**Product:** a standard-size, high-voltage digital servo for the tail rotor of a model helicopter.

**Who needs it and why**
- We supply tail servos to a large maker of helicopter kits. It reopens the price every year and compares us on torque, speed and feel.
- Volume: 20,000 a year. Full factory cost: at most USD 18.

**Performance**
- Supply 6.0 to 8.4 V.
- At 8.4 V: 0.71 N m peak, 1500°/s (0.040 s for 60°).
- 0.24 N m lasting, in still air at 25 °C.
- The usual horn has a 15 mm radius, so the pushrod pulls up to 47 N.
- Travel at least 50° each way, held mechanically within 100° if control is lost.
- Free play at the output: at most 0.5°.

**Fit**
- Airframe opening 41 x 21 mm, at most 31 mm deep below the mounting tabs.
- Four 4.5 mm grommet holes on 48.5 x 10 mm.
- Output on the long centreline, 10 mm from the middle. Its tip stands 14 mm above the tabs' underside.
- 25-tooth horn spline, 5.9 mm diameter, with an M3 screw.
- The lead leaves low at the output end. Its exit may stand 6 mm out if it gives way as the servo goes in.
- Mass with lead: at most 65 g.

**Connection**
- Gyro signal: 760 µs pulses at 560 Hz.
- Lead reaches at least 240 mm and ends in the keyed three-way 2.54 mm servo plug.
- A 20 N tug on the lead must not reach the soldered joints.

**Environment**
- Outdoor flying, vibration, dust and grass. No water rating.

The designer's answer:

Sizes are in mm.

**1. What the horn does to the output**

0.71 N m on a 15 mm horn is 47 N, about 1 mm below the spline's tip. The last gear adds 0.71 / 0.008 = 89 N at its pitch radius, or 94 N along the teeth's 20° line of action. Depending on where the horn points, the two forces add or oppose, so I size each bearing for its own worst case.

**2. A ratio between two limits**

I choose a coreless motor, 17 x 20, with 13 mN m stall and 22,800 rpm at 8.4 V. An iron-cored rotor has more inertia to reverse at every gyro correction. A brushless motor needs a third half-bridge and commutation, which the price aim speaks against.

- Speed allows at most 22,800 x 6 / 1500 = 91:1.
- Torque, with 0.9 per stage and four stages (0.66), needs at least 0.71 / (0.013 x 0.66) = 83:1.

I take 86.4:1, which gives 0.74 N m and 1580°/s unloaded.

**3. Four stages folded onto two pins**

Three stages would need about 4.4:1 each. With 12-tooth pinions at module 0.4, that makes 21 mm wheels, wider than the case. Four stages in a row would put motor and output 37.8 apart. So the train folds back between a centre pin, 10.8 from the output, and a second pin 9 further on, in line with the motor.

The motor's pinion occupies the foot of that second axis. A moulded bridge therefore spans it and carries the second pin. The second gear has a hollow drum over the bridge's boss, so its pinion's bore can be 5.3 long. With 0.01 of play it tilts by only 0.002 rad.

The stages are 12:48 and 16:44 at module 0.3, then 12:33 and 14:40 at module 0.4. The output wheel's root sees about 89 / (3.35 x 0.4 x 0.29) = 230 MPa at stall, under half the yield of 7075-T6. Repeated peaks are another matter: they exceed the alloy's fatigue strength of about 160 MPa, so the root's life under flight loads has to be worked out before release. Module 0.3 there would give about 305 MPa.

**4. Aluminium wheels on steel pinions**

Steel wheels would wear better, but add about 6 g and use nearly all the mass reserve. I use hard-anodised 7075-T6 for the wheels and 42CrMo4 for the three compound pinions. The steel is bought hardened and tempered, so nothing distorts after hobbing. Each pinion's teeth are turned down at one end and pressed into a matching socket, so the form carries the torque.

**5. Meshes that live with moulded seats**

Machining the gear seats after moulding would allow tight meshes, but adds a set-up to two parts in every servo. For the price aim I drew seats used as moulded, with position zones of 0.1 for the centre pin and 0.115 for the others.

Two seats can then stand 0.1075 too close, which takes 2 x 0.1075 x tan 20° = 0.078 of backlash. Thinned teeth and wheels shifted inward give each mesh about 0.083, and tip clearances of 0.12 or 0.16. The price is play: the four meshes alone add up to 0.98° at the output.

**6. The output between two ball bearings**

Two bearings side by side in the cover would have little span. I put a 6 x 10 x 2.5 bearing in the cover, and a 5 x 8 x 2 in the underside of the output wheel, on a hollow boss of the deck. Their centres are 8.65 apart. The worst loads are about 110 N above and 90 N below, to be checked against the chosen supplier's static ratings.

The shaft is stainless steel with a hexagon in the wheel. A 7 mm collar under the upper bearing keeps a pull on the horn from drawing it out.

**7. Sensing and stopping at the output itself**

The potentiometer sits under the deck. Its shaft passes through the lower bearing's boss and is turned by an acetal coupler in the wheel, so the gear play lies inside the position loop.

The controller commands 60° each way. At 90°, a 2 mm pin in the wheel meets one of two ribs in the cover, with 0.71 / 0.00575 = 123 N at stall. The ribs take it end on.

**8. A metal waist for the motor's heat**

Holding 0.24 N m takes 2.8 mN m at the motor, or 0.79 A, and makes 1.4 W in its 2.27 ohm winding. An all-plastic case keeps that in. A case machined from aluminium costs too much. So only the layer round the motor is metal: an extruded 6063 sleeve with a 17.1 seat and thermal paste in the gap. Top cover, gear deck and bottom cover are PA6-GF30. The layers overlap in lips, which hinder dust.

**9. Lead and board**

The board lies at the sleeve's foot beside the motor, pressed up by a foam pad. It carries the controller, an H-bridge and a thermistor. The lead has three 22 AWG cores; its plug is rated 3 A lasting and 5 A peak, against 3.7 A at stall. A lasting stall would overload it and put 8.4 x 3.7 = 31 W into the winding, so the firmware must cut back to a fifth after 2 s; it isn't in the model yet. A soft TPE strain relief is moulded onto the lead, with a keeper behind the case wall. Thin wires in service loops join potentiometer and motor to the board.

**Making it, at 20,000 a year**
- Three case mouldings: two-plate moulds without side actions, 0.6° general draft, features along the pull.
- Sleeve: extruded, sawn, its ends milled and its seat bored, anodised.
- Wheels: turned, broached, hobbed, hard anodised.
- Compound pinions: turned, reamed, hobbed. Motor pinion: brass, broached and hobbed.
- Gear pins: 100Cr6, hardened and ground. Bushes: turned brass.
- Output shaft: metal injection moulded, so spline and hexagon need no cutting; seat and collar are turned.
- Coupler: moulded. Strain relief: moulded onto the lead. Label and pad: die cut. Board: four-layer FR4, reflow soldered.
- Bought: motor, potentiometer, bearings, stop pin, screws, plug with lead.

**Assembly and service**
1. Press the deck bush and second pin into the bare deck.
2. Lower the first gear 0.6 off its axis, slide it under the bridge's boss, and press the centre pin through it. Press on the lower bearing.
3. Screw on potentiometer and motor.
4. Fit the second gear, the output with its stop pin toward the lead, then the third gear. Grease.
5. Fit the cover with its bushes and bearing; drive the two top screws. The gearbox is now closed.
6. Push the sleeve over the motor. Solder the potentiometer's wires to the board and fit it. Solder the motor's wires, then fit strain relief, pad, bottom cover and four long screws. Calibrate. Run every servo slowly over its whole travel, both ways, and watch the supply current for tight spots: one that binds anywhere is held back. Label the rest.

For service, the six screws free the top cover and give access to the output, third and second gears. The first gear is held by the pressed centre pin.

**Check against the brief**
- Peak torque and speed: to be tested. I calculate 0.74 N m and 1580°/s unloaded, but friction decides both, and the bearings' static ratings are still to be checked.
- Supply: at 6.0 V, 0.53 N m by the same sum; to be tested.
- Lasting torque: to be tested. I estimate the sleeve at 57 °C.
- Travel: met, 60° each way commanded. Mechanical hold: stops at 90°; to be tested with a strike at full speed.
- Free play: **missed**. 0.98° from the teeth, about 1.4° estimated with all fits. Before release the seats in deck and cover must be machined and the meshes set closer, and since the fits alone take 1.4 - 0.98 = about 0.4°, those on pins and bearings must tighten too. How teeth and fits share the 0.5° has to be worked out. None of this is in the model yet: it still has the seats as moulded, with the backlash and the fits on pins and bearings that give this play.
- Mass: met by estimate, 58.4 g.
- Opening and depth: met, 40.5 x 20.5 and 28. The lead exit stands 5.1 out; squeezing its flange through the opening is to be tested.
- Holes, output position, spline and horn screw: met, four 4.5 holes on 48.5 x 10, output 10 from the middle, its tip 42 - 28 = 14 above the tabs' underside, 25 teeth on 5.9, M3.
- Lead: met, 265 including the plug, which is the keyed three-way 2.54 type. Tug: to be tested.
- Gyro signal: to be tested with firmware.
- Dust, grass and vibration: to be tested; there are no seals.
- Cost: not costed; parts, assembly and testing must be summed against the USD 18 before release. An extruded sleeve, pre-hardened steel and standard bearings serve it; machining the seats adds to it.

Weak spots: the aluminium flanks wear first. Only 0.6 of metal lies between the stop pin and the tooth roots. At the seats' limits about 0.005 of backlash remains, so gear run-out, or the motor's play in its largest seat, (0.04 + 0.04) / 2 = 0.04 to a side, can make a mesh bind. In flight that could cost the pilot the tail and someone an injury, so before release the backlash must be set anew for the machined seats, with room for both. The run in step 6 holds back any servo that binds on the bench.

design.py (build123d, millimetres) builds the pieces and their assembly, and ends with product, the parts list, where each made piece names the folder of its shop programs. Its other words: bodies: what moves as one, the first standing still; joins: how the copies of a body hold; joints: a tree, each at 0 in the pose drawn; stops: copies that meet at the end of a range; couples: gears, screws, belts and cables; cables: drawn only; order: each copy with the way it comes from, and how far; show: about six seconds of the product at work; yearly: how many are made in a year; spec: the ratings, loads, sizes and flows of such a product; drives: what moves each axis; tools: tool points with their payload; tolerances: datums, sizes and fits that matter, by piece. Part 1 of 2:

FILE: design.py
"""Standard-size digital tail servo: 40.5 x 20.5 x 36.5, coreless motor, four spur stages, two ball bearings."""
from functools import cache
from math import acos, cos, hypot, pi, radians, sin, tan

from build123d import *

# ---- Case: four layers, z from the underside
CASE_L, CASE_W, CASE_H, CASE_R = 40.5, 20.5, 36.5, 0.7
SLEEVE_Z, DECK_Z, COVER_Z = 6.3, 18.8, 25.4
DRAFT = 0.6
PLAY = 0.05  # between the deck's lip and the top cover
EASE = 0.15  # seams and small lead-ins
LEAD_IN = 0.3
CORNER_X, CORNER_Y = 17.9, 7.9  # the four case screws
CORNER_BOSS_R, CORNER_HOLE = 1.95, 2.2
LIP_H, LIP_T = 0.8, 0.8

# ---- Gear train, 86.4 : 1, motor first: module, pinion, wheel, thinning of each gear's teeth
# The thinning and the wheels' deeper shift together give each mesh its backlash and tip clearance: it turns freely with its seats anywhere in their zones
STAGES = [(0.3, 12, 48, 0.025),
          (0.3, 16, 44, 0.025), (0.4, 12, 33, 0.02), (0.4, 14, 40, 0.02)]
PINION_SHIFT, WHEEL_SHIFT, PRESSURE = 0.3, -0.45, 20  # pinions are shifted out, and wheels further in
OUT_X = -10
CENTRE_X = OUT_X + STAGES[3][0] * (STAGES[3][1] + STAGES[3][2]) / 2
MOTOR_X = CENTRE_X + STAGES[0][0] * (STAGES[0][1] + STAGES[0][2]) / 2
TRAVEL, COMMANDED = 90, 60  # each way to the stops, and as far as the controller goes
END_PLAY = 0.05  # at each thrust face
CASE_PLAY = 0.15  # over the output and over gear 2, for the mouldings' scatter
WHEEL_Z = [24.45, 26.85, 32.1, 28.35]  # underside of each wheel's teeth
WHEEL_T = [1, 1.2, 2, 3.4]
SPIGOT_D = {1: 4.9, 2: 5.1, 3: 5.9}  # each pinion's teeth are turned down to key it in its wheel
SOCKET_HOLE = {1: 4.4, 2: 4.1, 3: 5}
PRESS = 0.01  # steel in an aluminium wheel, set with retaining compound: the form carries the torque
THRUST_D, THRUST_H = 3.2, 0.15  # collars keep the teeth of pinions 1 and 3 off each other
DRUM_D, DRUM_BORE, DRUM_ROOF, DRUM_TOP = 8, 5.4, 2.5, 31.25  # gear 2 stands over the bridge's boss, its bore reaching down into the drum
DECK_BUSH_D, DECK_BUSH_BORE = 4, 2
PIN_D = DECK_BUSH_BORE + 0.015  # the pins are ground, and pressed into the deck's bush and the bridge
PIN_BORE = PIN_D + 0.01
BUSH_D, BUSH_L, BUSH_BORE = 3.6, 1.6, PIN_D + 0.005  # knurled into the cover; they push onto the pins by hand
LOW_BUSH_Z = WHEEL_Z[0] - END_PLAY - BUSH_L
TOP_BUSH_Z = WHEEL_Z[2] + WHEEL_T[2] + 2 * END_PLAY
PINION_1_L = 3.75
PINION_2_Z = DRUM_TOP - DRUM_ROOF
PINION_2_L = TOP_BUSH_Z - CASE_PLAY - PINION_2_Z
PINION_3_L = WHEEL_Z[2] + WHEEL_T[2] - (WHEEL_Z[0] + PINION_1_L + END_PLAY)
MOTOR_PINION_Z, MOTOR_PINION_L, MOTOR_PINION_PRESS = 23.2, 2.3, 0.015
CENTRE_PIN_L, SECOND_PIN_L, PIN_POINT = 12.8, 8.9, 0.2

# ---- Output
SPLINE_TEETH, SPLINE_D, SPLINE_TOP, SPLINE_L = 25, 5.9, 42, 4.9  # the 25T horn standard
SPLINE_ROOT_D, SPLINE_LAND, SPLINE_CHAMFER = 5.25, 0.14, 0.45
HORN_THREAD, HORN_THREAD_L, HORN_DRILL, HORN_DRILL_L, HORN_SINK = 3, 5.5, 2.5, 7.2, 3.6  # M3 horn screw
TOP_BEARING, TOP_BEARING_Z = (6, 10, 2.5), 34.4  # MR106: bore, outside, width
LOW_BEARING, LOW_BEARING_Z = (5, 8, 2), 26  # MR85
RING_T = 0.55  # of a bearing's ring
RING_RELIEF = 0.2  # keeps a shoulder off the other ring
SEAT_PLAY = 0.01  # each bearing is pressed on its moulding; the shaft and the wheel slide on its other ring
HEX_AF, HEX_L = 4.5, 3.5  # keys shaft and coupler in the output wheel
HEX_NARROW, HEX_R = 4, 0.6  # two of its corners are cut off, so that the coupler's slot always points to the stop pin
LOW_HUB_D, TOP_HUB_D = 9.4, 7.4
COLLAR_D, COLLAR_T = 7, 0.7  # under the upper bearing, so that a pull on the horn can't draw the shaft out
HUB_TOP = TOP_BEARING_Z - CASE_PLAY - COLLAR_T
STOP_D, STOP_L, STOP_R, STOP_Z = 2, 5, 5.75, 28.9
COUPLER_Z, COUPLER_L = 28.3, 1.7
COUPLER_FLOAT, COUPLER_GRIP = 0.3, 0.05  # its slot is longer than the potentiometer's tab, and narrower
GATE_ROOM = 0.5  # one side of the coupler stands back from the wheel, for its gate's vestige

# ---- Top cover
WALL = 1.2
TAB_Z, TAB_T, TAB_SPAN, TAB_R = 28, 2.4, 54.2, 2
MOUNT_X, MOUNT_Y, MOUNT_D, MOUNT_SLOT = 48.5, 10, 4.5, 2.5  # the standard servo bay and its grommets
TAB_RIB_W, TAB_RIB_H, TAB_RIB_X = 1.2, 0.8, 25
SKIRT_STEP, SKIRT_CORNER = 0.15, 1.1  # the end walls stand back under the tabs
END_Z, SHOULDER_Z, BEVEL_X, KNEE_X, KNEE_R = 32.6, 34.2, -18.45, 7.3, 30
PLATFORM_W, DISC_D, DISC_BLEND, PLATFORM_LEAN = 18.3, 18.9, 12, 8
FALL_X, BROW_X, BROW_Z, FOOT_X = 2, 15.1, 36.1, 19.4  # the platform falls to its brow, then slopes to its foot
PANEL_X, PANEL_W, PANEL_DEPTH, PANEL_DRAFT = 15.5, 16.2, 0.4, 5  # sunk straight down into the slope, and open at its foot
BOSS_D, BOSS_Z, RING_D, RING_Z, SHAFT_HOLE = 13.2, 37.6, 11.6, 37.9, 6.3
RIBS, RIB_R, RIB_W, RIB_H = 6, 8.5, 0.9, 0.6
BUMP_D, BUMP_H = 4.2, 0.3
FRAME_X, FRAME_L, FRAME_W, FRAME_Z, FRAME_RIM = 7.8, 12.3, 17.5, 37.2, 0.8
LABEL_Z, LABEL_T, LABEL_R = 36.6, 0.2, 0.6
LABEL_L, LABEL_W = FRAME_L - 2 * FRAME_RIM - 0.6, FRAME_W - 2 * FRAME_RIM - 0.4
TOP_SCREW_X, TOP_SCREW_Y, TOP_SCREW_Z, TOP_BOSS_D = -3, 8.25, 35.5, 3.5
GEAR_1_ROOM = 0.15  # round gear 1, where it passes the top screws' bosses
CEILING_Z, SEAT_RING_D, BUSH_BOSS_D = 35.2, 12, 5.5
POST_Z, POST_L, POST_T, POST_CRADLE = 32.2, 4.2, 1.8, 0.3
PLASTIC_PRESS = 0.04
TOP_BOSS_FLARE = 1  # the top screws' bosses widen into the ceiling, round their counterbores
CENTRE_ZONE, SEAT_ZONE = 0.1, 0.115  # position of the centre pin's seats in cover and deck, and of the train's other seats; the moulds are corrected to it
SEAT_SIZE, TOP_SEAT_SIZE, PIN_SEAT_SIZE = [-0.04, 0.04], [-0.055, 0.04], [-0.035, 0.03]  # limits of these seats, of the upper bearing's and of the second pin's

# ---- Gear deck, all
FLOOR_Z, FLOOR_T, FLOOR_R = 22, 1.2, 0.4
BRIDGE_Z, BRIDGE_T, BRIDGE_D, BRIDGE_OPEN, BRIDGE_BOSS_D = 25.75, 0.9, 8, 1.4, 4
SHOULDER_D, SHOULDER_FLAT = 5.9, 2.7
NOSE_PLAY = 0.04  # round the motor's nose
GEAR_1_SLIDE = 0.6  # gear 1 is lowered this far off its pin, then pushed under the bridge
HANG_Z, PAD_D, POT_PAD_Z, BOSS_RIB_T = 19, 3.3, 24, 1
DECK_BUSH_BOSS_D, PIN_HOLE = 6.4, PIN_D - 0.02  # the second pin is pressed into the bridge

# ---- Sleeve
SLEEVE_WALL, RIM_T, REBATE, REBATE_R = 1.25, 0.7, 1.1, 1.6
SEAT_D, SEAT_WALL, SEAT_OPEN = 17.1, 1.2, 36  # it slides over the motor on thermal paste, and is located by it
SIDE_PLAY, LENGTH_PLAY = 0.15, 0.25  # at each of the lips in its rebates, for the nylon's scatter and swelling
ROOM_INSET = 1.55  # the walls of deck and bottom cover, where they meet it
CHANNEL_D, CHANNEL_WALL, CHANNEL_SLIT, DIE_R = 2.3, 1.1, 1.5, 0.6

# ---- Bottom cover
EDGE_H, EDGE_IN, RELIEF, RELIEF_Z, RELIEF_R = 3.1, 1.2, 4.6, 1.5, 2
LEDGE_X, LEDGE_W, LEDGE_Y = 1.2, 1, 7.4  # stops under the board
FOAM_X, FOAM_L, FOAM_W, FOAM_R, FOAM_T = -7.6, 8, 13, 1, 6  # the insulating pad presses the board into the sleeve's rebate; drawn unsqueezed
FOAM_RIBS, FOAM_RIB_PITCH, FOAM_RIB_T, FOAM_RIB_H = 3, 2.6, 0.8, 0.8

# ---- Strain relief, lead and plug
LEAD_Z, CORE_D, LEAD_L = 5.3, 1.3, 265
FLANGE, FLANGE_T = (7.8, 4.5), 1.2
NOSE_ROOT, NOSE_TIP, NOSE_L = (5.9, 3.1), (5.3, 2.6), 3.9
NECK, KEEPER, KEEPER_T = (5.6, 2.8), (FLANGE[0], 4.8), 1.4  # the keeper leads a pull on the lead into the case's wall
NECK_SQUEEZE = 0.3  # the neck is higher than its notch, so that the closed case squeezes it
CORE_WEB = 0.5  # joins the cores of the flat lead
PLUG_L, PLUG_W, PLUG_T, PLUG_PITCH, PLUG_PIN, PLUG_DEPTH = 14, 7.9, 2.7, 2.54, 0.64, 3  # JR servo plug

# ---- Motor and potentiometer, all
MOTOR_D, MOTOR_L, MOTOR_NOSE, MOTOR_TAIL = 17, 18, (6, 1), (7, 2)
MOTOR_SHAFT, MOTOR_FLAT, MOTOR_SHAFT_L, MOTOR_PCD, MOTOR_TAP_L = 1.5, 0.15, 3.5, 12, 2.6
TERMINAL_Y, TERMINAL = 5.5, (1.4, 0.3, 1.7)
POT_W, POT_H, POT_COLLAR, POT_SHAFT, POT_TAB = 10, 4.5, (3.9, 1), 3, (2.6, 1.2)
POT_EAR_Y, POT_EAR_W, POT_EAR_T = 6.7, 3.4, 1.3
POT_LUG_X, POT_LUG_PITCH, POT_LUG = -3.8, 2.5, (0.3, 0.9, 1.8)

# ---- Board, all
BOARD_T, BOARD_GAP, BOARD_END_X, BOARD_NOTCH = 1, 0.2, 3.4, 2.8
BOARD_Z = SLEEVE_Z + REBATE - BOARD_T
PAD_PITCH, LEAD_PITCH = 1.7, 1.9
LEAD_PADS, LEAD_HOLE = [(-14, k * LEAD_PITCH) for k in (-1, 0, 1)], 0.9  # signal, supply, ground
POT_PADS, POT_HOLE = [(-12 + k * PAD_PITCH, -6.8) for k in (-1, 0, 1)], 0.6  # 3.3 V, wiper, ground
MOTOR_PADS, MOTOR_HOLE = [(0.2, k * TERMINAL_Y) for k in (-1, 1)], 0.8
POT_WIRE_D, POT_LOOP_X, POT_BEND_X = 0.7, -1, -7.7
MOTOR_WIRE_D, MOTOR_LOOP_X, MOTOR_CROSS_Z = 1, -2.2, (3.6, 2.3)

# ---- Screws: thread, length, head diameter, head height
CASE_SCREW = (2, 30, 3.5, 0.9)
TOP_SCREW = (1.6, 16, 3.2, 1.3)
POT_SCREW = (1.6, 5, 3.2, 1.3)
MOTOR_SCREW = (1.6, 3, 3.2, 1.3)  # set with thread locker
TIP_ROOM = 0.6  # in a blind hole
PILOT, SMALL_HOLE = 0.8, 1.8  # a thread-forming screw's pilot hole as a share of its thread; clearance for 1.6

UP = (Align.CENTER, Align.CENTER, Align.MIN)
DOWN = (Align.CENTER, Align.CENTER, Align.MAX)
CORNERS = [(i * CORNER_X, j * CORNER_Y) for i in (-1, 1) for j in (-1, 1)]
TOP_SCREWS = [(TOP_SCREW_X, j * TOP_SCREW_Y) for j in (-1, 1)]
POT_SCREWS = [(OUT_X, j * POT_EAR_Y) for j in (-1, 1)]
MOTOR_SCREWS = [(MOTOR_X, j * MOTOR_PCD / 2) for j in (-1, 1)]
FLOOR_TOP = FLOOR_Z + FLOOR_T
POT_EAR_Z = FLOOR_Z - POT_H


def level(z):
    return Plane.XY.offset(z)


def lean(height, angle=DRAFT):
    return height * tan(radians(angle))


def plan(inset, radius=CASE_R, ends=None):
    """The case's outline, drawn in by inset, or at its ends by another amount."""
    with BuildSketch(mode=Mode.PRIVATE) as outline:
        RectangleRounded(CASE_L - 2 * (ends or inset), CASE_W - 2 * inset, radius)
    return outline.sketch


def corner_pads(reach, radius):
    """A pad in each corner of the case that reaches so far inward past its screw."""
    side = 2 * (reach + CASE_L / 2 - CORNER_X)
    with BuildSketch(mode=Mode.PRIVATE) as pads:
        with GridLocations(CASE_L, CASE_W, 2, 2):
            RectangleRounded(side, side, radius)
    return pads.sketch


def lip(outer, inner, ends=None):
    """A lip along the four walls between two insets, which stops short of the corner bosses."""
    with BuildSketch(mode=Mode.PRIVATE) as strips:
        add(plan(outer, ends=ends))
        add(plan(inner), mode=Mode.SUBTRACT)
        add(corner_pads(CORNER_BOSS_R + 0.5, 0.1), mode=Mode.SUBTRACT)
    return strips.sketch


def sleeve_lip():
    return lip(RIM_T + SIDE_PLAY, ROOM_INSET, ends=RIM_T + LENGTH_PLAY)


def turned(profile):
    """A solid of revolution about z through (radius, z) points."""
    with BuildPart(mode=Mode.PRIVATE) as solid:
        with BuildSketch(Plane.XZ):
            with BuildLine():
                Polyline(*profile, close=True)
            make_face()
        revolve(axis=Axis.Z)
    return solid.part


def bore(d, mouth, floor, lead_in=EASE, draft=0):
    """What a hole takes away, from its chamfered mouth to its floor."""
    way, r = (1 if floor > mouth else -1), d / 2
    return turned([(0, mouth), (r + lead_in, mouth), (r, mouth + way * lead_in), (r - lean(abs(floor - mouth), draft), floor), (0, floor)])


# ---------------------------------------------------------------- top cover
def side_view(points, knee=None):
    """A slab across the case, from an outline in x and z."""
    with BuildPart(mode=Mode.PRIVATE) as slab:
        with BuildSketch(Plane.XZ) as outline:
            with BuildLine():
                Polyline(*points, close=True)
            make_face()
            if knee:
                fillet(outline.vertices().filter_by(lambda v: abs(v.X - knee) < 1e-3), KNEE_R)
        extrude(amount=CASE_W, both=True)
    return slab.part


def shoulder_slab(inset):
    """All that lies under the cover's shoulders: bevelled at the output end, falling toward the motor end."""
    end = CASE_L / 2
    bevel_in = inset * 0.4
    return side_view([(-end, COVER_Z - 1), (end, COVER_Z - 1), (end, END_Z - inset), (KNEE_X, SHOULDER_Z - inset), (BEVEL_X + bevel_in, SHOULDER_Z - inset),
                      (-end, END_Z - inset - bevel_in - 0.1)], KNEE_X)


def platform(inset, foot_z, top_z):
    """The raised roof over the gears: a disc round the output, blended into a tongue that slopes down at the motor end."""
    high, spread = top_z - foot_z, lean(CASE_H - foot_z, PLATFORM_LEAN)
    slope = (BROW_Z - END_Z) / (FOOT_X - BROW_X)
    back = inset * (1 + 1 / slope**2) ** 0.5
    with BuildPart(mode=Mode.PRIVATE) as roof:
        with BuildSketch(level(foot_z)) as outline:
            with Locations((OUT_X, 0)):
                Circle(DISC_D / 2 + spread - inset)
                Rectangle(CASE_L, PLATFORM_W + 2 * (spread - inset), align=(Align.MIN, Align.CENTER))
            fillet(outline.vertices().filter_by(lambda v: OUT_X < v.X < CENTRE_X), DISC_BLEND + inset)
        extrude(amount=high, taper=PLATFORM_LEAN)
        crest = [(BROW_X - back + (BROW_Z - top_z) / slope, top_z)] if inset else [(BROW_X, BROW_Z), (FALL_X, top_z)]
        add(side_view([(-CASE_L, foot_z), (FOOT_X - back + (END_Z - foot_z) / slope, foot_z), *crest, (-CASE_L, top_z)]), mode=Mode.INTERSECT)
        if not inset:
            rims = roof.edges().filter_by(lambda e: e.bounding_box().max.Z > BROW_Z - 0.01 and (e.center().Z > BROW_Z - 0.01 or e.center().X > BROW_X))
            fillet(rims.filter_by(lambda e: abs(e.center().X - FALL_X) > 0.01 or abs(e.center().Y) > 1), 0.3)
    return roof.part


def bump():
    """The low round pad over the centre bush."""
    with BuildPart(mode=Mode.PRIVATE) as pad:
        Cylinder(BUMP_D / 2, 2 * BUMP_H)
        fillet(pad.edges().group_by(Axis.Z)[-1], 0.2)
    return pad.part


def panel():
    """What the sunk panel takes from the platform's slope: its walls lean out from the pull, and its floor runs out on the shoulder."""
    end = CASE_L / 2
    with BuildPart(mode=Mode.PRIVATE) as sunk:
        with BuildSketch(level(CASE_H)):
            with Locations((PANEL_X, 0)):
                RectangleRounded(2 * (end - PANEL_X), PANEL_W + 0.3, 0.6, align=(Align.MIN, Align.CENTER))
        extrude(amount=END_Z - CASE_H, taper=PANEL_DRAFT)
        add(side_view([(BROW_X, END_Z - 1), (FOOT_X, END_Z - 1), (FOOT_X, END_Z - PANEL_DEPTH), (BROW_X, BROW_Z - PANEL_DEPTH)]), mode=Mode.SUBTRACT)
        add(shoulder_slab(0), mode=Mode.SUBTRACT)
        Box(CASE_L, CASE_W, CASE_H, align=UP, mode=Mode.INTERSECT)
    return sunk.part


@cache
def cover_room():
    """The hollow of the top cover, with its bosses, seats and stop posts standing in it"""
    high = CASE_H - COVER_Z
    with BuildPart(mode=Mode.PRIVATE) as room:
        add(shoulder_slab(WALL))
        add(platform(WALL + 0.1, END_Z - 2, CEILING_Z))
        with BuildSketch(level(COVER_Z)):
            add(plan(WALL))
        extrude(amount=high, taper=DRAFT, mode=Mode.INTERSECT)
        with BuildSketch(level(CASE_H)):
            add(corner_pads(CORNER_BOSS_R + lean(high), CORNER_BOSS_R))
        extrude(amount=-high, taper=DRAFT, mode=Mode.SUBTRACT)
        with Locations(*[(x, y, COVER_Z) for x, y in TOP_SCREWS]):
            Cone(TOP_BOSS_D / 2, TOP_BOSS_D / 2 + lean(high), high, align=UP, mode=Mode.SUBTRACT)
        with Locations(*[(x, y, CEILING_Z) for x, y in TOP_SCREWS]):
            Cone(TOP_BOSS_D / 2, TOP_BOSS_D / 2 + TOP_BOSS_FLARE, TOP_BOSS_FLARE, align=DOWN, mode=Mode.SUBTRACT)
        with Locations((CENTRE_X, 0, COVER_Z)):
            Cylinder(tip_d(0, "wheel") / 2 + GEAR_1_ROOM, WHEEL_Z[0] + WHEEL_T[0] + 2 * GEAR_1_ROOM - COVER_Z, align=UP)
        with Locations((OUT_X, 0, TOP_BEARING_Z)):
            Cylinder(SEAT_RING_D / 2, 2, align=UP, mode=Mode.SUBTRACT)
        with Locations((CENTRE_X, 0, TOP_BUSH_Z + 0.1), (MOTOR_X, 0, TOP_BUSH_Z + 0.1)):
            Cylinder(BUSH_BOSS_D / 2, 2, align=UP, mode=Mode.SUBTRACT)
        with BuildSketch(level(POST_Z)):  # two ribs take the stop pin end on, each in a cradle
            with Locations((OUT_X, -STOP_R), (OUT_X, STOP_R)):
                with Locations((STOP_D / 2 - POST_CRADLE, 0)):
                    Rectangle(POST_L, POST_T, align=(Align.MIN, Align.CENTER))
                with Locations((-PLAY, 0)):
                    Circle(STOP_D / 2 + PLAY, mode=Mode.SUBTRACT)
            with Locations((OUT_X, 0)):
                Circle(TOP_BEARING[1] / 2 + PLAY, mode=Mode.SUBTRACT)
        extrude(amount=CEILING_Z - POST_Z, mode=Mode.SUBTRACT)
        seat_top = TOP_BEARING_Z + TOP_BEARING[2]
        with Locations((OUT_X, 0)):
            add(bore(TOP_BEARING[1] - PLASTIC_PRESS, TOP_BEARING_Z, seat_top, LEAD_IN))
        with Locations((OUT_X, 0, seat_top)):
            Cylinder(TOP_BEARING[1] / 2 - RING_T - 0.15, RING_RELIEF, align=UP)
        with Locations((CENTRE_X, 0), (MOTOR_X, 0)):
            add(bore(BUSH_D - PLASTIC_PRESS, TOP_BUSH_Z + 0.1, TOP_BUSH_Z + BUSH_L))
    return room.part


def tab_outline():
    inset = lean(TAB_Z - COVER_Z)
    with BuildSketch(mode=Mode.PRIVATE) as tabs:
        RectangleRounded(TAB_SPAN, CASE_W - 2 * inset, TAB_R)
    return tabs.sketch


def make_top_cover():
    inset = lean(TAB_Z - COVER_Z)
    with BuildPart() as cover:
        # Walls and shoulders
        with BuildSketch(level(TAB_Z)):
            add(plan(inset, 0.5))
        extrude(amount=CASE_H - TAB_Z, taper=DRAFT)
        add(shoulder_slab(0), mode=Mode.INTERSECT)
        fillet(cover.edges().filter_by(lambda e: e.bounding_box().min.Z > END_Z - 0.5 and abs(e.center().Y) > CASE_W / 2 - 0.25 and e.length > 1), 0.2)
        with BuildSketch(level(COVER_Z)):
            Rectangle(CASE_L - 2 * SKIRT_CORNER, CASE_W)
        extrude(amount=TAB_Z - COVER_Z, taper=DRAFT)
        with BuildSketch(level(COVER_Z)):
            add(plan(SKIRT_STEP + inset))
        extrude(amount=TAB_Z - COVER_Z)
        # Mounting tabs, each with two slotted holes and a rib
        with BuildSketch(level(TAB_Z)):
            add(tab_outline())
        extrude(amount=TAB_T, taper=DRAFT)
        with BuildSketch(level(TAB_Z)):
            with GridLocations(MOUNT_X, MOUNT_Y, 2, 2):
                Circle(MOUNT_D / 2)
            with GridLocations(TAB_SPAN, MOUNT_Y, 2, 2):
                Rectangle(TAB_SPAN - MOUNT_X, MOUNT_SLOT)
        extrude(amount=TAB_T, mode=Mode.SUBTRACT)
        fillet(cover.edges().filter_by(lambda e: abs(e.center().X) > MOUNT_X / 2 + 1 and abs(abs(abs(e.center().Y) - MOUNT_Y / 2) - MOUNT_SLOT / 2) < 0.01
                                       and e.bounding_box().size.Z > 1), 0.3)
        with BuildSketch(level(TAB_Z + TAB_T)):
            RectangleRounded(2 * TAB_RIB_X, TAB_RIB_W, 0.4)
        extrude(amount=TAB_RIB_H, taper=3)
        # Platform, with the sunk panel on its slope
        add(platform(0, END_Z - 0.3, CASE_H))
        add(panel(), mode=Mode.SUBTRACT)
        # Output boss with its ring and ribs, and the bump over the centre bush
        with BuildSketch(level(CASE_H)):
            with Locations((OUT_X, 0)):
                with PolarLocations(RIB_R - 1.5, RIBS):
                    RectangleRounded(3, RIB_W, 0.25)
        extrude(amount=RIB_H, taper=3)
        with Locations((OUT_X, 0, CASE_H)):
            Cone(BOSS_D / 2 + 0.05, BOSS_D / 2, BOSS_Z - CASE_H, align=UP)
        fillet(cover.edges().filter_by_position(Axis.Z, BOSS_Z - 0.01, BOSS_Z + 0.01), 0.3)
        with Locations((OUT_X, 0, BOSS_Z)):
            Cone(RING_D / 2 + 0.05, RING_D / 2, RING_Z - BOSS_Z, align=UP)
        fillet(cover.edges().group_by(Axis.Z)[-1], EASE)
        add(Pos(CENTRE_X, 0, CASE_H) * bump())
        # Label frame
        with BuildSketch(level(BROW_Z - 0.1)):
            with Locations((FRAME_X, 0)):
                RectangleRounded(FRAME_L, FRAME_W, 0.6)
        extrude(amount=FRAME_Z - BROW_Z + 0.1, taper=2)
        with BuildSketch(level(LABEL_Z)):
            with Locations((FRAME_X, 0)):
                RectangleRounded(FRAME_L - 2 * FRAME_RIM, FRAME_W - 2 * FRAME_RIM, 0.4)
        extrude(amount=1, mode=Mode.SUBTRACT)
        fillet(cover.edges().filter_by_position(Axis.Z, FRAME_Z - 0.01, FRAME_Z + 0.01), 0.2)
        # Bosses and half-open counterbores of the top screws
        with Locations(*[(x, y, SHOULDER_Z - 0.5) for x, y in TOP_SCREWS]):
            Cylinder(TOP_BOSS_D / 2 - 0.05, TOP_SCREW_Z - SHOULDER_Z + 0.5, align=UP)
        with Locations(*[(x, y, TOP_SCREW_Z) for x, y in TOP_SCREWS]):
            Cylinder(TOP_BOSS_D / 2, 2, align=UP, mode=Mode.SUBTRACT)
        # Hollow and holes
        add(cover_room(), mode=Mode.SUBTRACT)
        with Locations((OUT_X, 0, TOP_BEARING_Z)):
            Cylinder(SHAFT_HOLE / 2, 5, align=UP, mode=Mode.SUBTRACT)
        with Locations(*TOP_SCREWS):
            add(bore(SMALL_HOLE + 0.1, COVER_Z, TOP_SCREW_Z, 0.05, DRAFT), mode=Mode.SUBTRACT)
        with Locations(*CORNERS):  # pilot holes
            add(bore(PILOT * CASE_SCREW[0], COVER_Z, RELIEF_Z + CASE_SCREW[1] + TIP_ROOM, LEAD_IN), mode=Mode.SUBTRACT)
    return cover.part


def make_label():
    with BuildPart() as label:
        with BuildSketch():
            RectangleRounded(LABEL_L, LABEL_W, LABEL_R)
        extrude(amount=LABEL_T)
    return label.part


# ---------------------------------------------------------------- gear deck
@cache
def deck_underside():
    """The hollow under the deck's floor, with the bosses that hang in it"""
    deep = FLOOR_Z - DECK_Z
    with BuildPart(mode=Mode.PRIVATE) as room:
        with BuildSketch(level(DECK_Z)):
            add(plan(ROOM_INSET))
        extrude(amount=deep, taper=DRAFT)
        fillet(room.edges().group_by(Axis.Z)[-1], FLOOR_R)
        with BuildSketch(level(FLOOR_Z)):
            add(corner_pads(CORNER_BOSS_R + lean(deep), CORNER_BOSS_R))
        extrude(amount=-deep, taper=DRAFT, mode=Mode.SUBTRACT)
        with Locations(*[(x, y, HANG_Z) for x, y in TOP_SCREWS]):
            Cylinder(PAD_D / 2, deep, align=UP, mode=Mode.SUBTRACT)
        with BuildSketch(level(FLOOR_Z)):  # carry the potentiometer's ears
            with Locations((OUT_X, 0)):
                with GridLocations(0, 2 * (POT_W / 2 + 0.1 + 2.2), 1, 2):
                    RectangleRounded(PAD_D, 4.4, 1.2)
        extrude(amount=-deep, taper=DRAFT, mode=Mode.SUBTRACT)
        with Locations((OUT_X, 0)):
            add(bore(POT_COLLAR[0] + 0.1, FLOOR_Z, FLOOR_TOP, LEAD_IN))
        with Locations((MOTOR_X, 0)):  # locates the motor's nose, and leaves the room under the bridge
            add(bore(MOTOR_NOSE[0] + NOSE_PLAY, FLOOR_Z, BRIDGE_Z, LEAD_IN))
        with Locations(*POT_SCREWS):
            add(bore(PILOT * POT_SCREW[0], DECK_Z, POT_EAR_Z + POT_SCREW[1] + TIP_ROOM))
    return room.part


def make_gear_deck():
    thread_z = WHEEL_Z[0] - GEAR_1_ROOM  # the top screws bite below gear 1
    with BuildPart() as deck:
        with BuildSketch(level(DECK_Z)):
            add(plan(0))
        extrude(amount=COVER_Z - DECK_Z, taper=DRAFT)
        chamfer(deck.edges().group_by(Axis.Z)[-1], EASE)
        # Gear tray, and the lips that locate the top cover and the sleeve
        with BuildSketch(level(FLOOR_TOP)):
            add(plan(WALL + PLAY + LIP_T))
            add(corner_pads(CORNER_BOSS_R, CORNER_BOSS_R), mode=Mode.SUBTRACT)
        extrude(amount=COVER_Z - FLOOR_TOP, mode=Mode.SUBTRACT)
        fillet(deck.edges().filter_by_position(Axis.Z, FLOOR_TOP - 0.01, FLOOR_TOP + 0.01), FLOOR_R)
        with BuildSketch(level(COVER_Z)):
            add(lip(WALL + PLAY, WALL + PLAY + LIP_T))
            with Locations((TOP_SCREW_X, 0)):
                Rectangle(TOP_BOSS_D + 0.6, CASE_W, mode=Mode.SUBTRACT)
        extrude(amount=LIP_H)
        chamfer(deck.edges().group_by(Axis.Z)[-1], 0.2)
        with BuildSketch(level(DECK_Z)):
            add(sleeve_lip())
        extrude(amount=-LIP_H)
        chamfer(deck.edges().group_by(Axis.Z)[0], 0.2)
        # Pads for the top screws, clear of gear 1 on its way in
        with Locations(*[(x, y, FLOOR_TOP) for x, y in TOP_SCREWS]):
            Cylinder(PAD_D / 2, COVER_Z - FLOOR_TOP, align=UP)
        with BuildSketch(level(thread_z)):
            with Locations((CENTRE_X - GEAR_1_SLIDE / 2, 0)):
                SlotCenterToCenter(GEAR_1_SLIDE, tip_d(0, "wheel") + GEAR_1_ROOM)
        extrude(amount=COVER_Z - thread_z, mode=Mode.SUBTRACT)
        # Boss of the lower bearing, ribbed to both walls against the teeth's force
        with Locations((OUT_X, 0, FLOOR_TOP)):
            Box(BOSS_RIB_T, CASE_W - 2 * WALL, COVER_Z - FLOOR_TOP, align=UP)
        with Locations(*[(x, y, FLOOR_TOP) for x, y in POT_SCREWS]):
            Cylinder(PAD_D / 2, POT_PAD_Z - FLOOR_TOP, align=UP)
        with BuildSketch(level(FLOOR_TOP)):
            with Locations((OUT_X, 0)):
                Circle(SHOULDER_D / 2)
            with Locations((OUT_X + SHOULDER_FLAT, 0)):
                Rectangle(1, SHOULDER_D, align=(Align.MIN, Align.CENTER), mode=Mode.SUBTRACT)
        extrude(amount=LOW_BEARING_Z - FLOOR_TOP)
        with Locations((OUT_X, 0, LOW_BEARING_Z)):
            Cylinder((LOW_BEARING[0] + PLASTIC_PRESS) / 2, LOW_BEARING[2], align=UP)
        chamfer(deck.edges().group_by(Axis.Z)[-1], LEAD_IN)
        # Boss of the centre bush
        bush_boss_z = LOW_BUSH_Z + BUSH_L - 0.1
        with Locations((CENTRE_X, 0, FLOOR_TOP)):
            Cylinder(DECK_BUSH_BOSS_D / 2, bush_boss_z - FLOOR_TOP, align=UP)
        with Locations((CENTRE_X, 0)):
            add(bore(DECK_BUSH_D - PLASTIC_PRESS, bush_boss_z, LOW_BUSH_Z), mode=Mode.SUBTRACT)
        # Bridge over the motor pinion, open toward gear 1, with the second pin's boss
        with BuildSketch(level(FLOOR_TOP)):
            with Locations((MOTOR_X, 0)):
                Circle(BRIDGE_D / 2 + lean(BRIDGE_Z + BRIDGE_T - FLOOR_TOP))
            with Locations((MOTOR_X - BRIDGE_OPEN, 0)):
                Rectangle(BRIDGE_D, 2 * BRIDGE_D, align=(Align.MAX, Align.CENTER), mode=Mode.SUBTRACT)
        extrude(amount=BRIDGE_Z + BRIDGE_T - FLOOR_TOP, taper=DRAFT)
        boss_top = PINION_2_Z - END_PLAY
        with Locations((MOTOR_X, 0, BRIDGE_Z)):
            Cone(BRIDGE_BOSS_D / 2, BRIDGE_BOSS_D / 2 - lean(boss_top - BRIDGE_Z), boss_top - BRIDGE_Z, align=UP)
        with Locations((MOTOR_X, 0)):
            add(bore(PIN_HOLE, boss_top, BRIDGE_Z + BRIDGE_T), mode=Mode.SUBTRACT)
        # Hollow and holes
        add(deck_underside(), mode=Mode.SUBTRACT)
        with Locations((OUT_X, 0, FLOOR_Z)):
            Cylinder(POT_SHAFT / 2 + 0.1, 8, align=UP, mode=Mode.SUBTRACT)
        with Locations(*CORNERS):
            add(bore(CORNER_HOLE, DECK_Z, COVER_Z, 0.2), mode=Mode.SUBTRACT)
        with Locations(*TOP_SCREWS):
            add(bore(TOP_SCREW[0] + 0.1, COVER_Z, thread_z, 0.05), mode=Mode.SUBTRACT)
            add(bore(PILOT * TOP_SCREW[0], thread_z, HANG_Z, 0.15), mode=Mode.SUBTRACT)
        with Locations(*MOTOR_SCREWS):
            add(bore(SMALL_HOLE, FLOOR_TOP, FLOOR_Z, 0.1), mode=Mode.SUBTRACT)
    return deck.part


# ---------------------------------------------------------------- sleeve
def sleeve_section(seat_d):
    """The extruded section: a motor seat that is open toward the end wall, and two slit screw channels"""
    with BuildSketch(mode=Mode.PRIVATE) as room:
        add(plan(SLEEVE_WALL, CASE_L / 2 - CORNER_X - SLEEVE_WALL))
        with Locations((MOTOR_X, 0)):
            Circle(MOTOR_D / 2 + SEAT_WALL, mode=Mode.SUBTRACT)
            Polygon((0, 0), (MOTOR_D, -lean(MOTOR_D, SEAT_OPEN)), (MOTOR_D, lean(MOTOR_D, SEAT_OPEN)), align=None)
        add(plan(SLEEVE_WALL, CASE_L / 2 - CORNER_X - SLEEVE_WALL), mode=Mode.INTERSECT)
        with Locations(*CORNERS[:2]):
            Circle(CHANNEL_D / 2 + CHANNEL_WALL, mode=Mode.SUBTRACT)
        for x, y in CORNERS[:2]:
            with Locations(Location((x, y), -45 if y > 0 else 45)):
                Rectangle(CHANNEL_D + CHANNEL_WALL, CHANNEL_SLIT, align=(Align.MIN, Align.CENTER))
                Circle(CHANNEL_D / 2)
        with Locations((MOTOR_X, 0)):
            Circle(seat_d / 2)
        fillet(room.vertices().filter_by(lambda v: abs(abs(v.Y) - CASE_W / 2 + SLEEVE_WALL) < 1e-3 and v.X < CORNER_X - 1), DIE_R)
    with BuildSketch(mode=Mode.PRIVATE) as section:
        add(plan(0))
        add(room.sketch, mode=Mode.SUBTRACT)
    return section.sketch


def make_sleeve():
    high = DECK_Z - SLEEVE_Z
    with BuildPart() as sleeve:
        with BuildSketch():
            add(sleeve_section(SEAT_D))
        extrude(amount=high)
        with BuildSketch(level(0), level(high - REBATE)):  # for the lips and the board
            add(plan(RIM_T, REBATE_R))
        extrude(amount=REBATE, mode=Mode.SUBTRACT)
        with Locations((MOTOR_X, 0)):
            add(bore(SEAT_D - 0.1, high - REBATE, high / 2, LEAD_IN + 0.05), mode=Mode.SUBTRACT)
        with Locations((-CASE_L / 2, 0, LEAD_Z + NECK[1] / 2 - SLEEVE_Z)):  # closes on the strain relief's neck
            Box(2 * SLEEVE_WALL, NECK[0], 1, align=DOWN, mode=Mode.SUBTRACT)
    return sleeve.part


# ---------------------------------------------------------------- bottom cover
@cache
def bottom_room():
    """The hollow of the bottom cover, with its screw bosses, the board's ledges and the ribs under its pad"""
    deep, past = SLEEVE_Z - WALL, RELIEF - (CASE_L / 2 - CORNER_X)
    with BuildPart(mode=Mode.PRIVATE) as room:
        with BuildSketch(level(SLEEVE_Z)):
            add(plan(ROOM_INSET))
        extrude(amount=-deep, taper=DRAFT)
        fillet(room.edges().group_by(Axis.Z)[0], 0.5)
        with BuildSketch(level(WALL)):
            add(corner_pads(past + 1, RELIEF_R + 1))
        extrude(amount=RELIEF_Z, mode=Mode.SUBTRACT)
        with BuildSketch(level(WALL)):
            add(corner_pads(CORNER_BOSS_R + lean(deep), CORNER_BOSS_R))
            with Locations((LEDGE_X, 0)):
                with GridLocations(0, CASE_W, 1, 2):
                    RectangleRounded(LEDGE_W, CASE_W - 2 * LEDGE_Y, 0.3)
        extrude(amount=deep, taper=DRAFT, mode=Mode.SUBTRACT)
        with BuildSketch(level(WALL)):
            with Locations((FOAM_X, 0)):
                with GridLocations(FOAM_RIB_PITCH, 0, FOAM_RIBS, 1):
                    RectangleRounded(FOAM_RIB_T, FOAM_W - 1, 0.3)
        extrude(amount=FOAM_RIB_H, taper=2, mode=Mode.SUBTRACT)
    return room.part


def make_bottom_cover():
    with BuildPart() as cover:
        waist = lean(SLEEVE_Z - EDGE_H)
        for share in (0, 0.25, 0.5, 0.75, 1):  # the walls curve in to the underside
            with BuildSketch(level(share * EDGE_H)):
                add(plan(waist + (EDGE_IN - waist) * (1 - share) ** 2, CASE_R - waist))
        loft()
        with BuildSketch(level(SLEEVE_Z)):
            add(plan(0))
        extrude(amount=EDGE_H - SLEEVE_Z, taper=DRAFT)
        with BuildSketch():  # reliefs for the screw heads
            add(corner_pads(RELIEF - (CASE_L / 2 - CORNER_X), RELIEF_R))
        extrude(amount=RELIEF_Z, taper=2, mode=Mode.SUBTRACT)
        with BuildSketch(level(SLEEVE_Z)):
            add(sleeve_lip())
            with Locations((-CASE_L / 2, 0)):
                Rectangle(6, NECK[0], mode=Mode.SUBTRACT)
        extrude(amount=LIP_H)
        chamfer(cover.edges().group_by(Axis.Z)[-1], 0.2)
        add(bottom_room(), mode=Mode.SUBTRACT)
        with BuildSketch(Plane.YZ.offset(-CASE_L / 2)):  # notch for the strain relief
            with Locations((0, LEAD_Z - NECK[1] / 2)):
                Rectangle(NECK[0], 2 * NECK[1], align=(Align.CENTER, Align.MIN))
        extrude(amount=2, mode=Mode.SUBTRACT)
        with Locations(*CORNERS):
            add(bore(CORNER_HOLE, RELIEF_Z, SLEEVE_Z, 0.1), mode=Mode.SUBTRACT)
    return cover.part


def make_board_pad():
    """Self-adhesive foam"""
    with BuildPart() as pad:
        with BuildSketch():
            RectangleRounded(FOAM_L, FOAM_W, FOAM_R)
        extrude(amount=FOAM_T)
    return pad.part


def lead_section():
    """The flat lead's three cores, seen along it."""
    with BuildSketch(mode=Mode.PRIVATE) as section:
        with GridLocations(CORE_D, 0, 3, 1):
            Circle(CORE_D / 2)
        Rectangle(2 * CORE_D, CORE_WEB)
    return section.sketch


def make_strain_relief():
    """Moulded onto the lead, and bonded to its insulation. Along x, with the case's outer face at x = 0."""
    neck_l = ROOM_INSET + PLAY
    with BuildPart() as relief:
        with BuildSketch(Plane.YZ):
            RectangleRounded(*FLANGE, 0.8)
        extrude(amount=-FLANGE_T)
        fillet(relief.edges().group_by(Axis.X)[0], 0.25)
        with BuildSketch(Plane.YZ.offset(-FLANGE_T)):
            RectangleRounded(*NOSE_ROOT, 0.7)
        with BuildSketch(Plane.YZ.offset(-FLANGE_T - NOSE_L)):
            RectangleRounded(*NOSE_TIP, 0.7)
        loft()
        with BuildSketch(Plane.YZ):
            Rectangle(NECK[0], NECK[1] + NECK_SQUEEZE)
        extrude(amount=neck_l)
        with BuildSketch(Plane.YZ.offset(neck_l)):  # keeps it in the wall
            RectangleRounded(*KEEPER, 0.4)
        extrude(amount=KEEPER_T)
        with BuildSketch(Plane.YZ):
            add(lead_section())
        extrude(amount=10, both=True, mode=Mode.SUBTRACT)
    return relief.part


# ---------------------------------------------------------------- gears, all
def gear_data(stage, which):
    """Module, teeth, shift and backlash of a stage's pinion or wheel."""
    module, pinion, wheel, backlash = STAGES[stage]
    return (module, pinion, PINION_SHIFT, backlash) if which == "pinion" else (module, wheel, WHEEL_SHIFT, backlash)


def tip_d(stage, which):
    module, teeth, shift, _ = gear_data(stage, which)
    return module * (teeth + 2 + 2 * shift)


@cache
def toothed(module, teeth, shift, backlash, root=None, tip=None):
    """Involute teeth, the first on +x."""
    pitch, angle = module * teeth / 2, radians(PRESSURE)
    base = pitch * cos(angle)
    root, tip = root or pitch - module * (1.25 - shift), tip or pitch + module * (1 + shift)
    involute = lambda a: tan(a) - a
    half = lambda r: (module * (pi / 2 + 2 * shift * tan(angle)) - backlash) / (2 * pitch) + involute(angle) - involute(acos(min(base / r, 1)))
    at = lambda r, side: (r * cos(half(r)), side * r * sin(half(r)))
    start = max(base, root)
    with BuildSketch(mode=Mode.PRIVATE) as tooth:
        with BuildLine():
            for side in (-1, 1):
                ThreePointArc(at(start, side), at(start + 0.45 * (tip - start), side), at(tip, side))
            RadiusArc(at(tip, 1), at(tip, -1), tip)
            Polyline(at(start, 1), (0, 0), at(start, -1))
        make_face()
    with BuildSketch(mode=Mode.PRIVATE) as outline:
        with Locations(Rot(0, 0, 180 / teeth)):
            Circle(root)
        with PolarLocations(0, teeth):
            add(tooth.sketch)
    return outline.sketch


def socket(gear):
    """The hole in a wheel that its pinion's turned-down teeth are pressed into."""
    module, teeth, shift, backlash = gear_data(gear, "pinion")
    return toothed(module, teeth, shift, backlash + PRESS, root=SOCKET_HOLE[gear] / 2, tip=(SPIGOT_D[gear] - PRESS) / 2)


def pinion_profile(gear, spigot_l, length, collar_h):
    """The turned blank as (radius, z), spigot down."""
    r, spigot, tip = PIN_BORE / 2, SPIGOT_D[gear] / 2, tip_d(gear, "pinion") / 2
    teeth_end = length - collar_h
    collar = [(THRUST_D / 2, teeth_end), (THRUST_D / 2, length)] if collar_h else []
    return [(r, 0), (spigot - EASE, 0), (spigot, EASE), (spigot, spigot_l), (tip, spigot_l), (tip, teeth_end - EASE), (tip - EASE, teeth_end), *collar, (r + EASE, length), (r, length - EASE)]


# Spigot, length and thrust collar; pinion 2 runs against its bush, and has teeth to its end
PINION_SIZES = {1: (WHEEL_T[0], PINION_1_L, THRUST_H), 2: (DRUM_ROOF, PINION_2_L, 0), 3: (WHEEL_T[2], PINION_3_L, THRUST_H)}


def pinion(gear):
    with BuildPart() as part:
        with BuildSketch():
            add(toothed(*gear_data(gear, "pinion"), tip=tip_d(gear, "pinion") / 2 + 0.02))
        extrude(amount=PINION_SIZES[gear][1])
        add(turned(pinion_profile(gear, *PINION_SIZES[gear])), mode=Mode.INTERSECT)
    return part.part


def make_pinion_1():
    return pinion(1)


def make_pinion_2():
    return pinion(2)


def make_pinion_3():
    return pinion(3)


def motor_pinion_bore():
    """Tight on the motor's shaft and on its flat."""
    r = (MOTOR_SHAFT - MOTOR_PINION_PRESS) / 2
    with BuildSketch(mode=Mode.PRIVATE) as hole:
        Circle(r)
        with Locations((r - MOTOR_FLAT, 0)):
            Rectangle(r, 2 * r, align=(Align.MIN, Align.CENTER), mode=Mode.SUBTRACT)
    return hole.sketch

def make_motor_pinion():
    with BuildPart() as part:
        with BuildSketch():
            add(toothed(*gear_data(0, "pinion")))
            add(motor_pinion_bore(), mode=Mode.SUBTRACT)
        extrude(amount=MOTOR_PINION_L)
        Cone(MOTOR_SHAFT / 2 + EASE, 0, MOTOR_SHAFT / 2 + EASE, align=UP, mode=Mode.SUBTRACT)
    return part.part


def flat_wheel(gear):
    with BuildPart() as wheel:
        with BuildSketch():
            add(toothed(*gear_data(gear - 1, "wheel")))
            add(socket(gear), mode=Mode.SUBTRACT)
        extrude(amount=WHEEL_T[gear - 1])
    return wheel.part


def make_wheel_1():
    return flat_wheel(1)


def make_wheel_2():
    high = DRUM_TOP - WHEEL_Z[1]
    with BuildPart() as wheel:
        with BuildSketch():
            add(toothed(*gear_data(1, "wheel")))
        extrude(amount=WHEEL_T[1])
        Cylinder(DRUM_D / 2, high, align=UP)
        chamfer(wheel.edges().group_by(Axis.Z)[-1], EASE)
        add(bore(DRUM_BORE, 0, high - DRUM_ROOF), mode=Mode.SUBTRACT)
        with BuildSketch():
            add(socket(2))
        extrude(amount=high, mode=Mode.SUBTRACT)
    return wheel.part


def make_wheel_3():
    return flat_wheel(3)


def output_key(press=0):
    """The output wheel's broached hole, or so much larger what is pressed into it."""
    with BuildSketch(mode=Mode.PRIVATE) as key:
        RegularPolygon((HEX_AF + press) / 2, 6, major_radius=False, rotation=30)
        Rectangle(2 * HEX_AF, HEX_NARROW + press, mode=Mode.INTERSECT)
        fillet(key.vertices(), HEX_R + press / 2)
    return key.sketch


def make_output_wheel():
    """z = 0 at the underside of its lower hub."""
    teeth_z, high = WHEEL_Z[3] - LOW_BEARING_Z, HUB_TOP - LOW_BEARING_Z
    with BuildPart() as wheel:
        Cylinder(LOW_HUB_D / 2, teeth_z, align=UP)
        Cylinder(TOP_HUB_D / 2, high, align=UP)
        chamfer(wheel.edges().group_by(Axis.Z)[0] + wheel.edges().group_by(Axis.Z)[-1], EASE)
        with BuildSketch(level(teeth_z)):
            add(toothed(*gear_data(3, "wheel")))
            with Locations((-STOP_R, 0)):
                Circle(STOP_D / 2, mode=Mode.SUBTRACT)
        extrude(amount=WHEEL_T[3])
        add(bore(LOW_BEARING[1] + SEAT_PLAY, 0, LOW_BEARING[2], LEAD_IN), mode=Mode.SUBTRACT)
        Cylinder(LOW_BEARING[1] / 2 - RING_T, LOW_BEARING[2] + RING_RELIEF, align=UP, mode=Mode.SUBTRACT)
        with BuildSketch():
            add(output_key())
        extrude(amount=high, mode=Mode.SUBTRACT)
        add(bore(HEX_NARROW - 0.1, high, high - 1, 0.5), mode=Mode.SUBTRACT)
    return wheel.part


def spline_points():
    """The corners of the horn spline's serration, with a land on each crest and in each root."""
    points = []
    for k in range(2 * SPLINE_TEETH):
        r = (SPLINE_ROOT_D if k % 2 else SPLINE_D) / 2
        points += [(r * cos(a), r * sin(a)) for a in (k * pi / SPLINE_TEETH + side * SPLINE_LAND / 2 / r for side in (-1, 1))]
    return points


def make_output_shaft():
    """z = 0 at the shoulder that sits on the wheel's hub."""
    top, seat, spline = SPLINE_TOP - HUB_TOP, (TOP_BEARING[0] - SEAT_PLAY) / 2, SPLINE_D / 2
    with BuildPart() as shaft:
        with BuildSketch():
            add(output_key(PRESS))
        extrude(amount=-HEX_L)
        Cylinder(COLLAR_D / 2, COLLAR_T, align=UP)
        Cylinder(seat, top - SPLINE_L, align=UP)
        chamfer(shaft.edges().group_by(Axis.Z)[-1], seat - spline)
        with BuildSketch(level(top - SPLINE_L)):
            Polygon(*spline_points(), align=None)
        extrude(amount=SPLINE_L)
        foot, crown = HEX_NARROW / 2 - EASE, spline - SPLINE_CHAMFER  # a lead-in at each end
        add(turned([(0, -HEX_L), (foot, -HEX_L), (foot + 2, 2 - HEX_L), (crown + 2, top - 2), (crown, top), (0, top)]), mode=Mode.INTERSECT)
        point = HORN_DRILL / 2 / tan(radians(59))
        add(turned([(0, top), (HORN_SINK / 2, top), (HORN_THREAD / 2, top - (HORN_SINK - HORN_THREAD) / 2), (HORN_THREAD / 2, top - HORN_THREAD_L), (HORN_DRILL / 2, top - HORN_THREAD_L),
                    (HORN_DRILL / 2, top - HORN_DRILL_L), (0, top - HORN_DRILL_L - point)]), mode=Mode.SUBTRACT)
    return shaft.part


def make_coupler():
    with BuildPart() as coupler:
        with BuildSketch():
            add(output_key(PLASTIC_PRESS))
            Rectangle(POT_TAB[0] + COUPLER_FLOAT, POT_TAB[1] - COUPLER_GRIP, mode=Mode.SUBTRACT)
        extrude(amount=COUPLER_L)
        chamfer(coupler.faces().sort_by(Axis.Z)[-1].outer_wire().edges(), LEAD_IN)
        chamfer(coupler.faces().sort_by(Axis.Z)[0].inner_wires()[0].edges(), LEAD_IN)
        split(bisect_by=Plane.ZX.offset(HEX_NARROW / 2 - GATE_ROOM), keep=Keep.BOTTOM)
    return coupler.part


def gear_pin(length):
    with BuildPart() as pin:
        Cylinder(PIN_D / 2, length, align=UP)
        chamfer(pin.edges().filter_by(GeomType.CIRCLE), PIN_POINT)
    return pin.part


def make_centre_pin():
    return gear_pin(CENTRE_PIN_L)


def make_second_pin():
    return gear_pin(SECOND_PIN_L)


def pin_bush(outside, inside):
    with BuildPart() as bush:
        Cylinder(outside / 2, BUSH_L, align=UP)
        chamfer(bush.edges().filter_by(GeomType.CIRCLE), EASE)
        add(bore(inside, BUSH_L, 0), mode=Mode.SUBTRACT)
    return bush.part


def make_bush():
    return pin_bush(BUSH_D, BUSH_BORE)


def make_deck_bush():
    return pin_bush(DECK_BUSH_D, DECK_BUSH_BORE)


# ---------------------------------------------------------------- board
def board_outline():
    inset = ROOM_INSET + BOARD_GAP
    with BuildSketch(mode=Mode.PRIVATE) as outline:
        add(plan(inset))
        with Locations((BOARD_END_X, 0)):
            Rectangle(CASE_L, CASE_W, align=(Align.MIN, Align.CENTER), mode=Mode.SUBTRACT)
        with Locations((MOTOR_X, 0)):
            Circle(MOTOR_D / 2 + BOARD_GAP, mode=Mode.SUBTRACT)
        add(corner_pads(BOARD_NOTCH / 2, BOARD_NOTCH / 2), mode=Mode.SUBTRACT)
        with Locations((-CASE_L / 2, 0)):
            RectangleRounded(2 * (inset + KEEPER_T + 0.1), KEEPER[0] + 0.8, 0.6, mode=Mode.SUBTRACT)
    return outline.sketch


def make_board():
    with BuildPart() as board:
        with BuildSketch():
            add(board_outline())
            for pads, hole in ((LEAD_PADS, LEAD_HOLE), (POT_PADS, POT_HOLE), (MOTOR_PADS, MOTOR_HOLE)):
                with Locations(*pads):
                    Circle(hole / 2, mode=Mode.SUBTRACT)
        extrude(amount=BOARD_T)
    return board.part


# ---------------------------------------------------------------- bought parts
def make_motor_can():
    with BuildPart() as can:
        Cylinder(MOTOR_D / 2, MOTOR_L, align=DOWN)
        chamfer(can.edges().filter_by(GeomType.CIRCLE), LEAD_IN)
        Cylinder(MOTOR_NOSE[0] / 2, MOTOR_NOSE[1], align=UP)
        with Locations((0, 0, -MOTOR_L)):
            Cylinder(MOTOR_TAIL[0] / 2, MOTOR_TAIL[1], align=DOWN)
            with GridLocations(0, 2 * TERMINAL_Y, 1, 2):
                Box(*TERMINAL, align=DOWN)
        with GridLocations(0, MOTOR_PCD, 1, 2):
            Cylinder(MOTOR_SCREW[0] / 2, MOTOR_TAP_L, align=DOWN, mode=Mode.SUBTRACT)
        with Locations((0, 0, -MOTOR_L)):
            Cylinder(MOTOR_SHAFT / 2 + 0.02, MOTOR_L + MOTOR_NOSE[1], align=UP, mode=Mode.SUBTRACT)
    return can.part


def make_motor_rotor():
    with BuildPart() as rotor:
        with Locations((0, 0, MOTOR_SHAFT_L)):
            Cylinder(MOTOR_SHAFT / 2, MOTOR_SHAFT_L + MOTOR_L - END_PLAY, align=DOWN)
        chamfer(rotor.edges().group_by(Axis.Z)[-1], EASE)
        with Locations((MOTOR_SHAFT / 2 - MOTOR_FLAT, 0, MOTOR_PINION_Z - FLOOR_Z)):
            Box(MOTOR_SHAFT, MOTOR_SHAFT, MOTOR_SHAFT_L, align=(Align.MIN, Align.CENTER, Align.MIN), mode=Mode.SUBTRACT)
    return rotor.part


def make_potentiometer_body():
    """z = 0 at the face that bears on the deck."""
    with BuildPart() as body:
        with BuildSketch():
            RectangleRounded(POT_W, POT_W, 0.8)
        extrude(amount=-POT_H)
        with BuildSketch(level(-POT_H)):
            SlotCenterToCenter(2 * POT_EAR_Y, POT_EAR_W, rotation=90)
            with GridLocations(0, 2 * POT_EAR_Y, 1, 2):
                Circle(SMALL_HOLE / 2, mode=Mode.SUBTRACT)
        extrude(amount=POT_EAR_T)
        Cylinder(POT_COLLAR[0] / 2, POT_COLLAR[1], align=UP)
        with Locations((POT_LUG_X, 0, -POT_H)):
            with GridLocations(0, POT_LUG_PITCH, 1, 3):
                Box(*POT_LUG, align=DOWN)
        with Locations((0, 0, 1 - POT_H)):
            Cylinder(POT_SHAFT / 2 + 0.03, 2 * POT_H, align=UP, mode=Mode.SUBTRACT)
    return body.part


def make_potentiometer_shaft():
    neck = COUPLER_Z - 0.1 - FLOOR_Z
    with BuildPart() as shaft:
        with Locations((0, 0, neck)):
            Cylinder(POT_SHAFT / 2, neck + POT_H - 1 - END_PLAY, align=DOWN)
            Box(*POT_TAB, COUPLER_L - 0.1, align=UP)
        chamfer(shaft.edges().group_by(Axis.Z)[-1], 0.2)
    return shaft.part


def bearing_ring(sizes, outer):
    """A ring of a ball bearing; the outer one takes in the room of the balls, sunk below the faces"""
    inside, outside, wide = sizes[0] / 2, sizes[1] / 2, sizes[2]
    if not outer:
        return turned([(inside + EASE, 0), (inside + RING_T - 0.05, 0), (inside + RING_T - 0.05, wide), (inside + EASE, wide), (inside, wide - EASE), (inside, EASE)])
    cage, race = inside + RING_T, outside - RING_T + 0.05
    return turned([(cage, 0.25), (race, 0.25), (race, 0), (outside - 0.1, 0), (outside, 0.1), (outside, wide - 0.1), (outside - 0.1, wide), (race, wide), (race, wide - 0.25), (cage, wide - 0.25)])


def make_upper_inner_ring():
    return bearing_ring(TOP_BEARING, False)


def make_upper_outer_ring():
    return bearing_ring(TOP_BEARING, True)


def make_lower_inner_ring():
    return bearing_ring(LOW_BEARING, False)


def make_lower_outer_ring():
    return bearing_ring(LOW_BEARING, True)


def make_stop_pin():
    with BuildPart() as pin:
        Cylinder(STOP_D / 2, STOP_L, align=UP)
        chamfer(pin.edges().filter_by(GeomType.CIRCLE), EASE)
    return pin.part


def pan_screw(d, length, head_d, head_h):
    """Pan head with a cross recess."""
    with BuildPart() as screw:
        Cylinder(head_d / 2, head_h, align=UP)
        fillet(screw.edges().group_by(Axis.Z)[-1], 0.55 * head_h)
        Cylinder(d / 2, length, align=DOWN)
        chamfer(screw.edges().group_by(Axis.Z)[0], 0.12 * d)
        for plane in (Plane.XZ, Plane.YZ):
            with BuildSketch(plane):
                Polygon((-0.3 * head_d, head_h), (-0.1 * head_d, 0.2 * head_h), (0.1 * head_d, 0.2 * head_h), (0.3 * head_d, head_h), align=None)
            extrude(amount=0.075 * head_d, both=True, mode=Mode.SUBTRACT)
        with Locations((0, 0, head_h)):
            Cone(0.05 * head_d, 0.19 * head_d, 0.8 * head_h, align=DOWN, mode=Mode.SUBTRACT)
    return screw.part


def make_case_screw():
    return pan_screw(*CASE_SCREW)


def make_top_screw():
    return pan_screw(*TOP_SCREW)


def make_potentiometer_screw():
    return pan_screw(*POT_SCREW)


def make_motor_screw():
    return pan_screw(*MOTOR_SCREW)


def make_plug():
    """Along +x from the end at which the cores enter; two bevelled edges key it in the receiver."""
    with BuildPart() as plug:
        Box(PLUG_L, PLUG_W, PLUG_T, align=(Align.MIN, Align.CENTER, Align.MIN))
        chamfer(plug.edges().filter_by(Axis.X).group_by(Axis.Z)[-1], 0.7)
        with BuildSketch(Plane.YZ.offset(PLUG_L)):
            with Locations((0, PLUG_T / 2)):
                with GridLocations(PLUG_PITCH, 0, 3, 1):
                    Rectangle(PLUG_PIN + 0.2, PLUG_PIN + 0.2)
        extrude(amount=-6, mode=Mode.SUBTRACT)
        with BuildSketch(Plane.YZ):
            with Locations((0, PLUG_T / 2)):
                with GridLocations(PLUG_PITCH, 0, 3, 1):
                    Circle(CORE_D / 2 + 0.1)
        extrude(amount=PLUG_DEPTH, mode=Mode.SUBTRACT)
        with Locations((0.7 * PLUG_L, 0, PLUG_T)):
            with GridLocations(0, PLUG_PITCH, 1, 3):
                Box(2.5, 1.3, 0.4, align=DOWN, mode=Mode.SUBTRACT)
    return plug.part


# ---------------------------------------------------------------- places
def meshed(stage, wheel_angle, pinion_right):
    """The angle of a stage's pinion at which its teeth lie in its wheel's gaps."""
    _, pinion_teeth, wheel_teeth, _ = STAGES[stage]
    wheel_angle -= 0 if pinion_right else 180
    return (180 * pinion_right + (180 - wheel_angle * wheel_teeth) / pinion_teeth) % (360 / pinion_teeth)


GEAR_3_ANGLE = meshed(3, 0, True)
GEAR_2_ANGLE = meshed(2, GEAR_3_ANGLE, True)
GEAR_1_ANGLE = meshed(1, GEAR_2_ANGLE, False)
ROTOR_ANGLE = meshed(0, GEAR_1_ANGLE, True)
RATIOS = [wheel / pinion_teeth for _, pinion_teeth, wheel, _ in STAGES]


def on_axis(x, z, angle=0, flipped=False):
    return Location((x, 0, z), (0, 0, angle)) * Rot(180 * flipped, 0, 0)


COIL_X, COIL_R, COIL_TURNS, COIL_PITCH = -54, 13.5, 2.5, CORE_D + 0.15
PLUG_X = COIL_X + LEAD_L - PLUG_L - 2 * pi * COIL_R * COIL_TURNS - (-CASE_L / 2 - COIL_X)
PLUG_Y = 2 * COIL_R


def lead_core(side):
    """From the board's pad, through the strain relief and round the coil to the plug."""
    y, out, back = side * CORE_D, [-1, 0, 0], [1, 0, 0]
    way = [([*LEAD_PADS[side + 1], BOARD_Z - CORE_D / 2], [-1, -side * 0.35, -0.3]), ([-CASE_L / 2 + ROOM_INSET + KEEPER_T, y, LEAD_Z], out), ([-CASE_L / 2 - FLANGE_T - NOSE_L, y, LEAD_Z], out)]
    for angle in range(0, int(360 * COIL_TURNS), 45):
        a, z = radians(angle), CORE_D / 2 + COIL_PITCH * (COIL_TURNS - angle / 360)
        way.append(([COIL_X - (COIL_R - y) * sin(a), COIL_R - (COIL_R - y) * cos(a), z], [-cos(a), sin(a), 0]))
    way += [([x, PLUG_Y - side * PLUG_PITCH, PLUG_T / 2], back) for x in (PLUG_X, PLUG_X + PLUG_DEPTH - 0.1)]
    return [["case", point, heading] for point, heading in way]
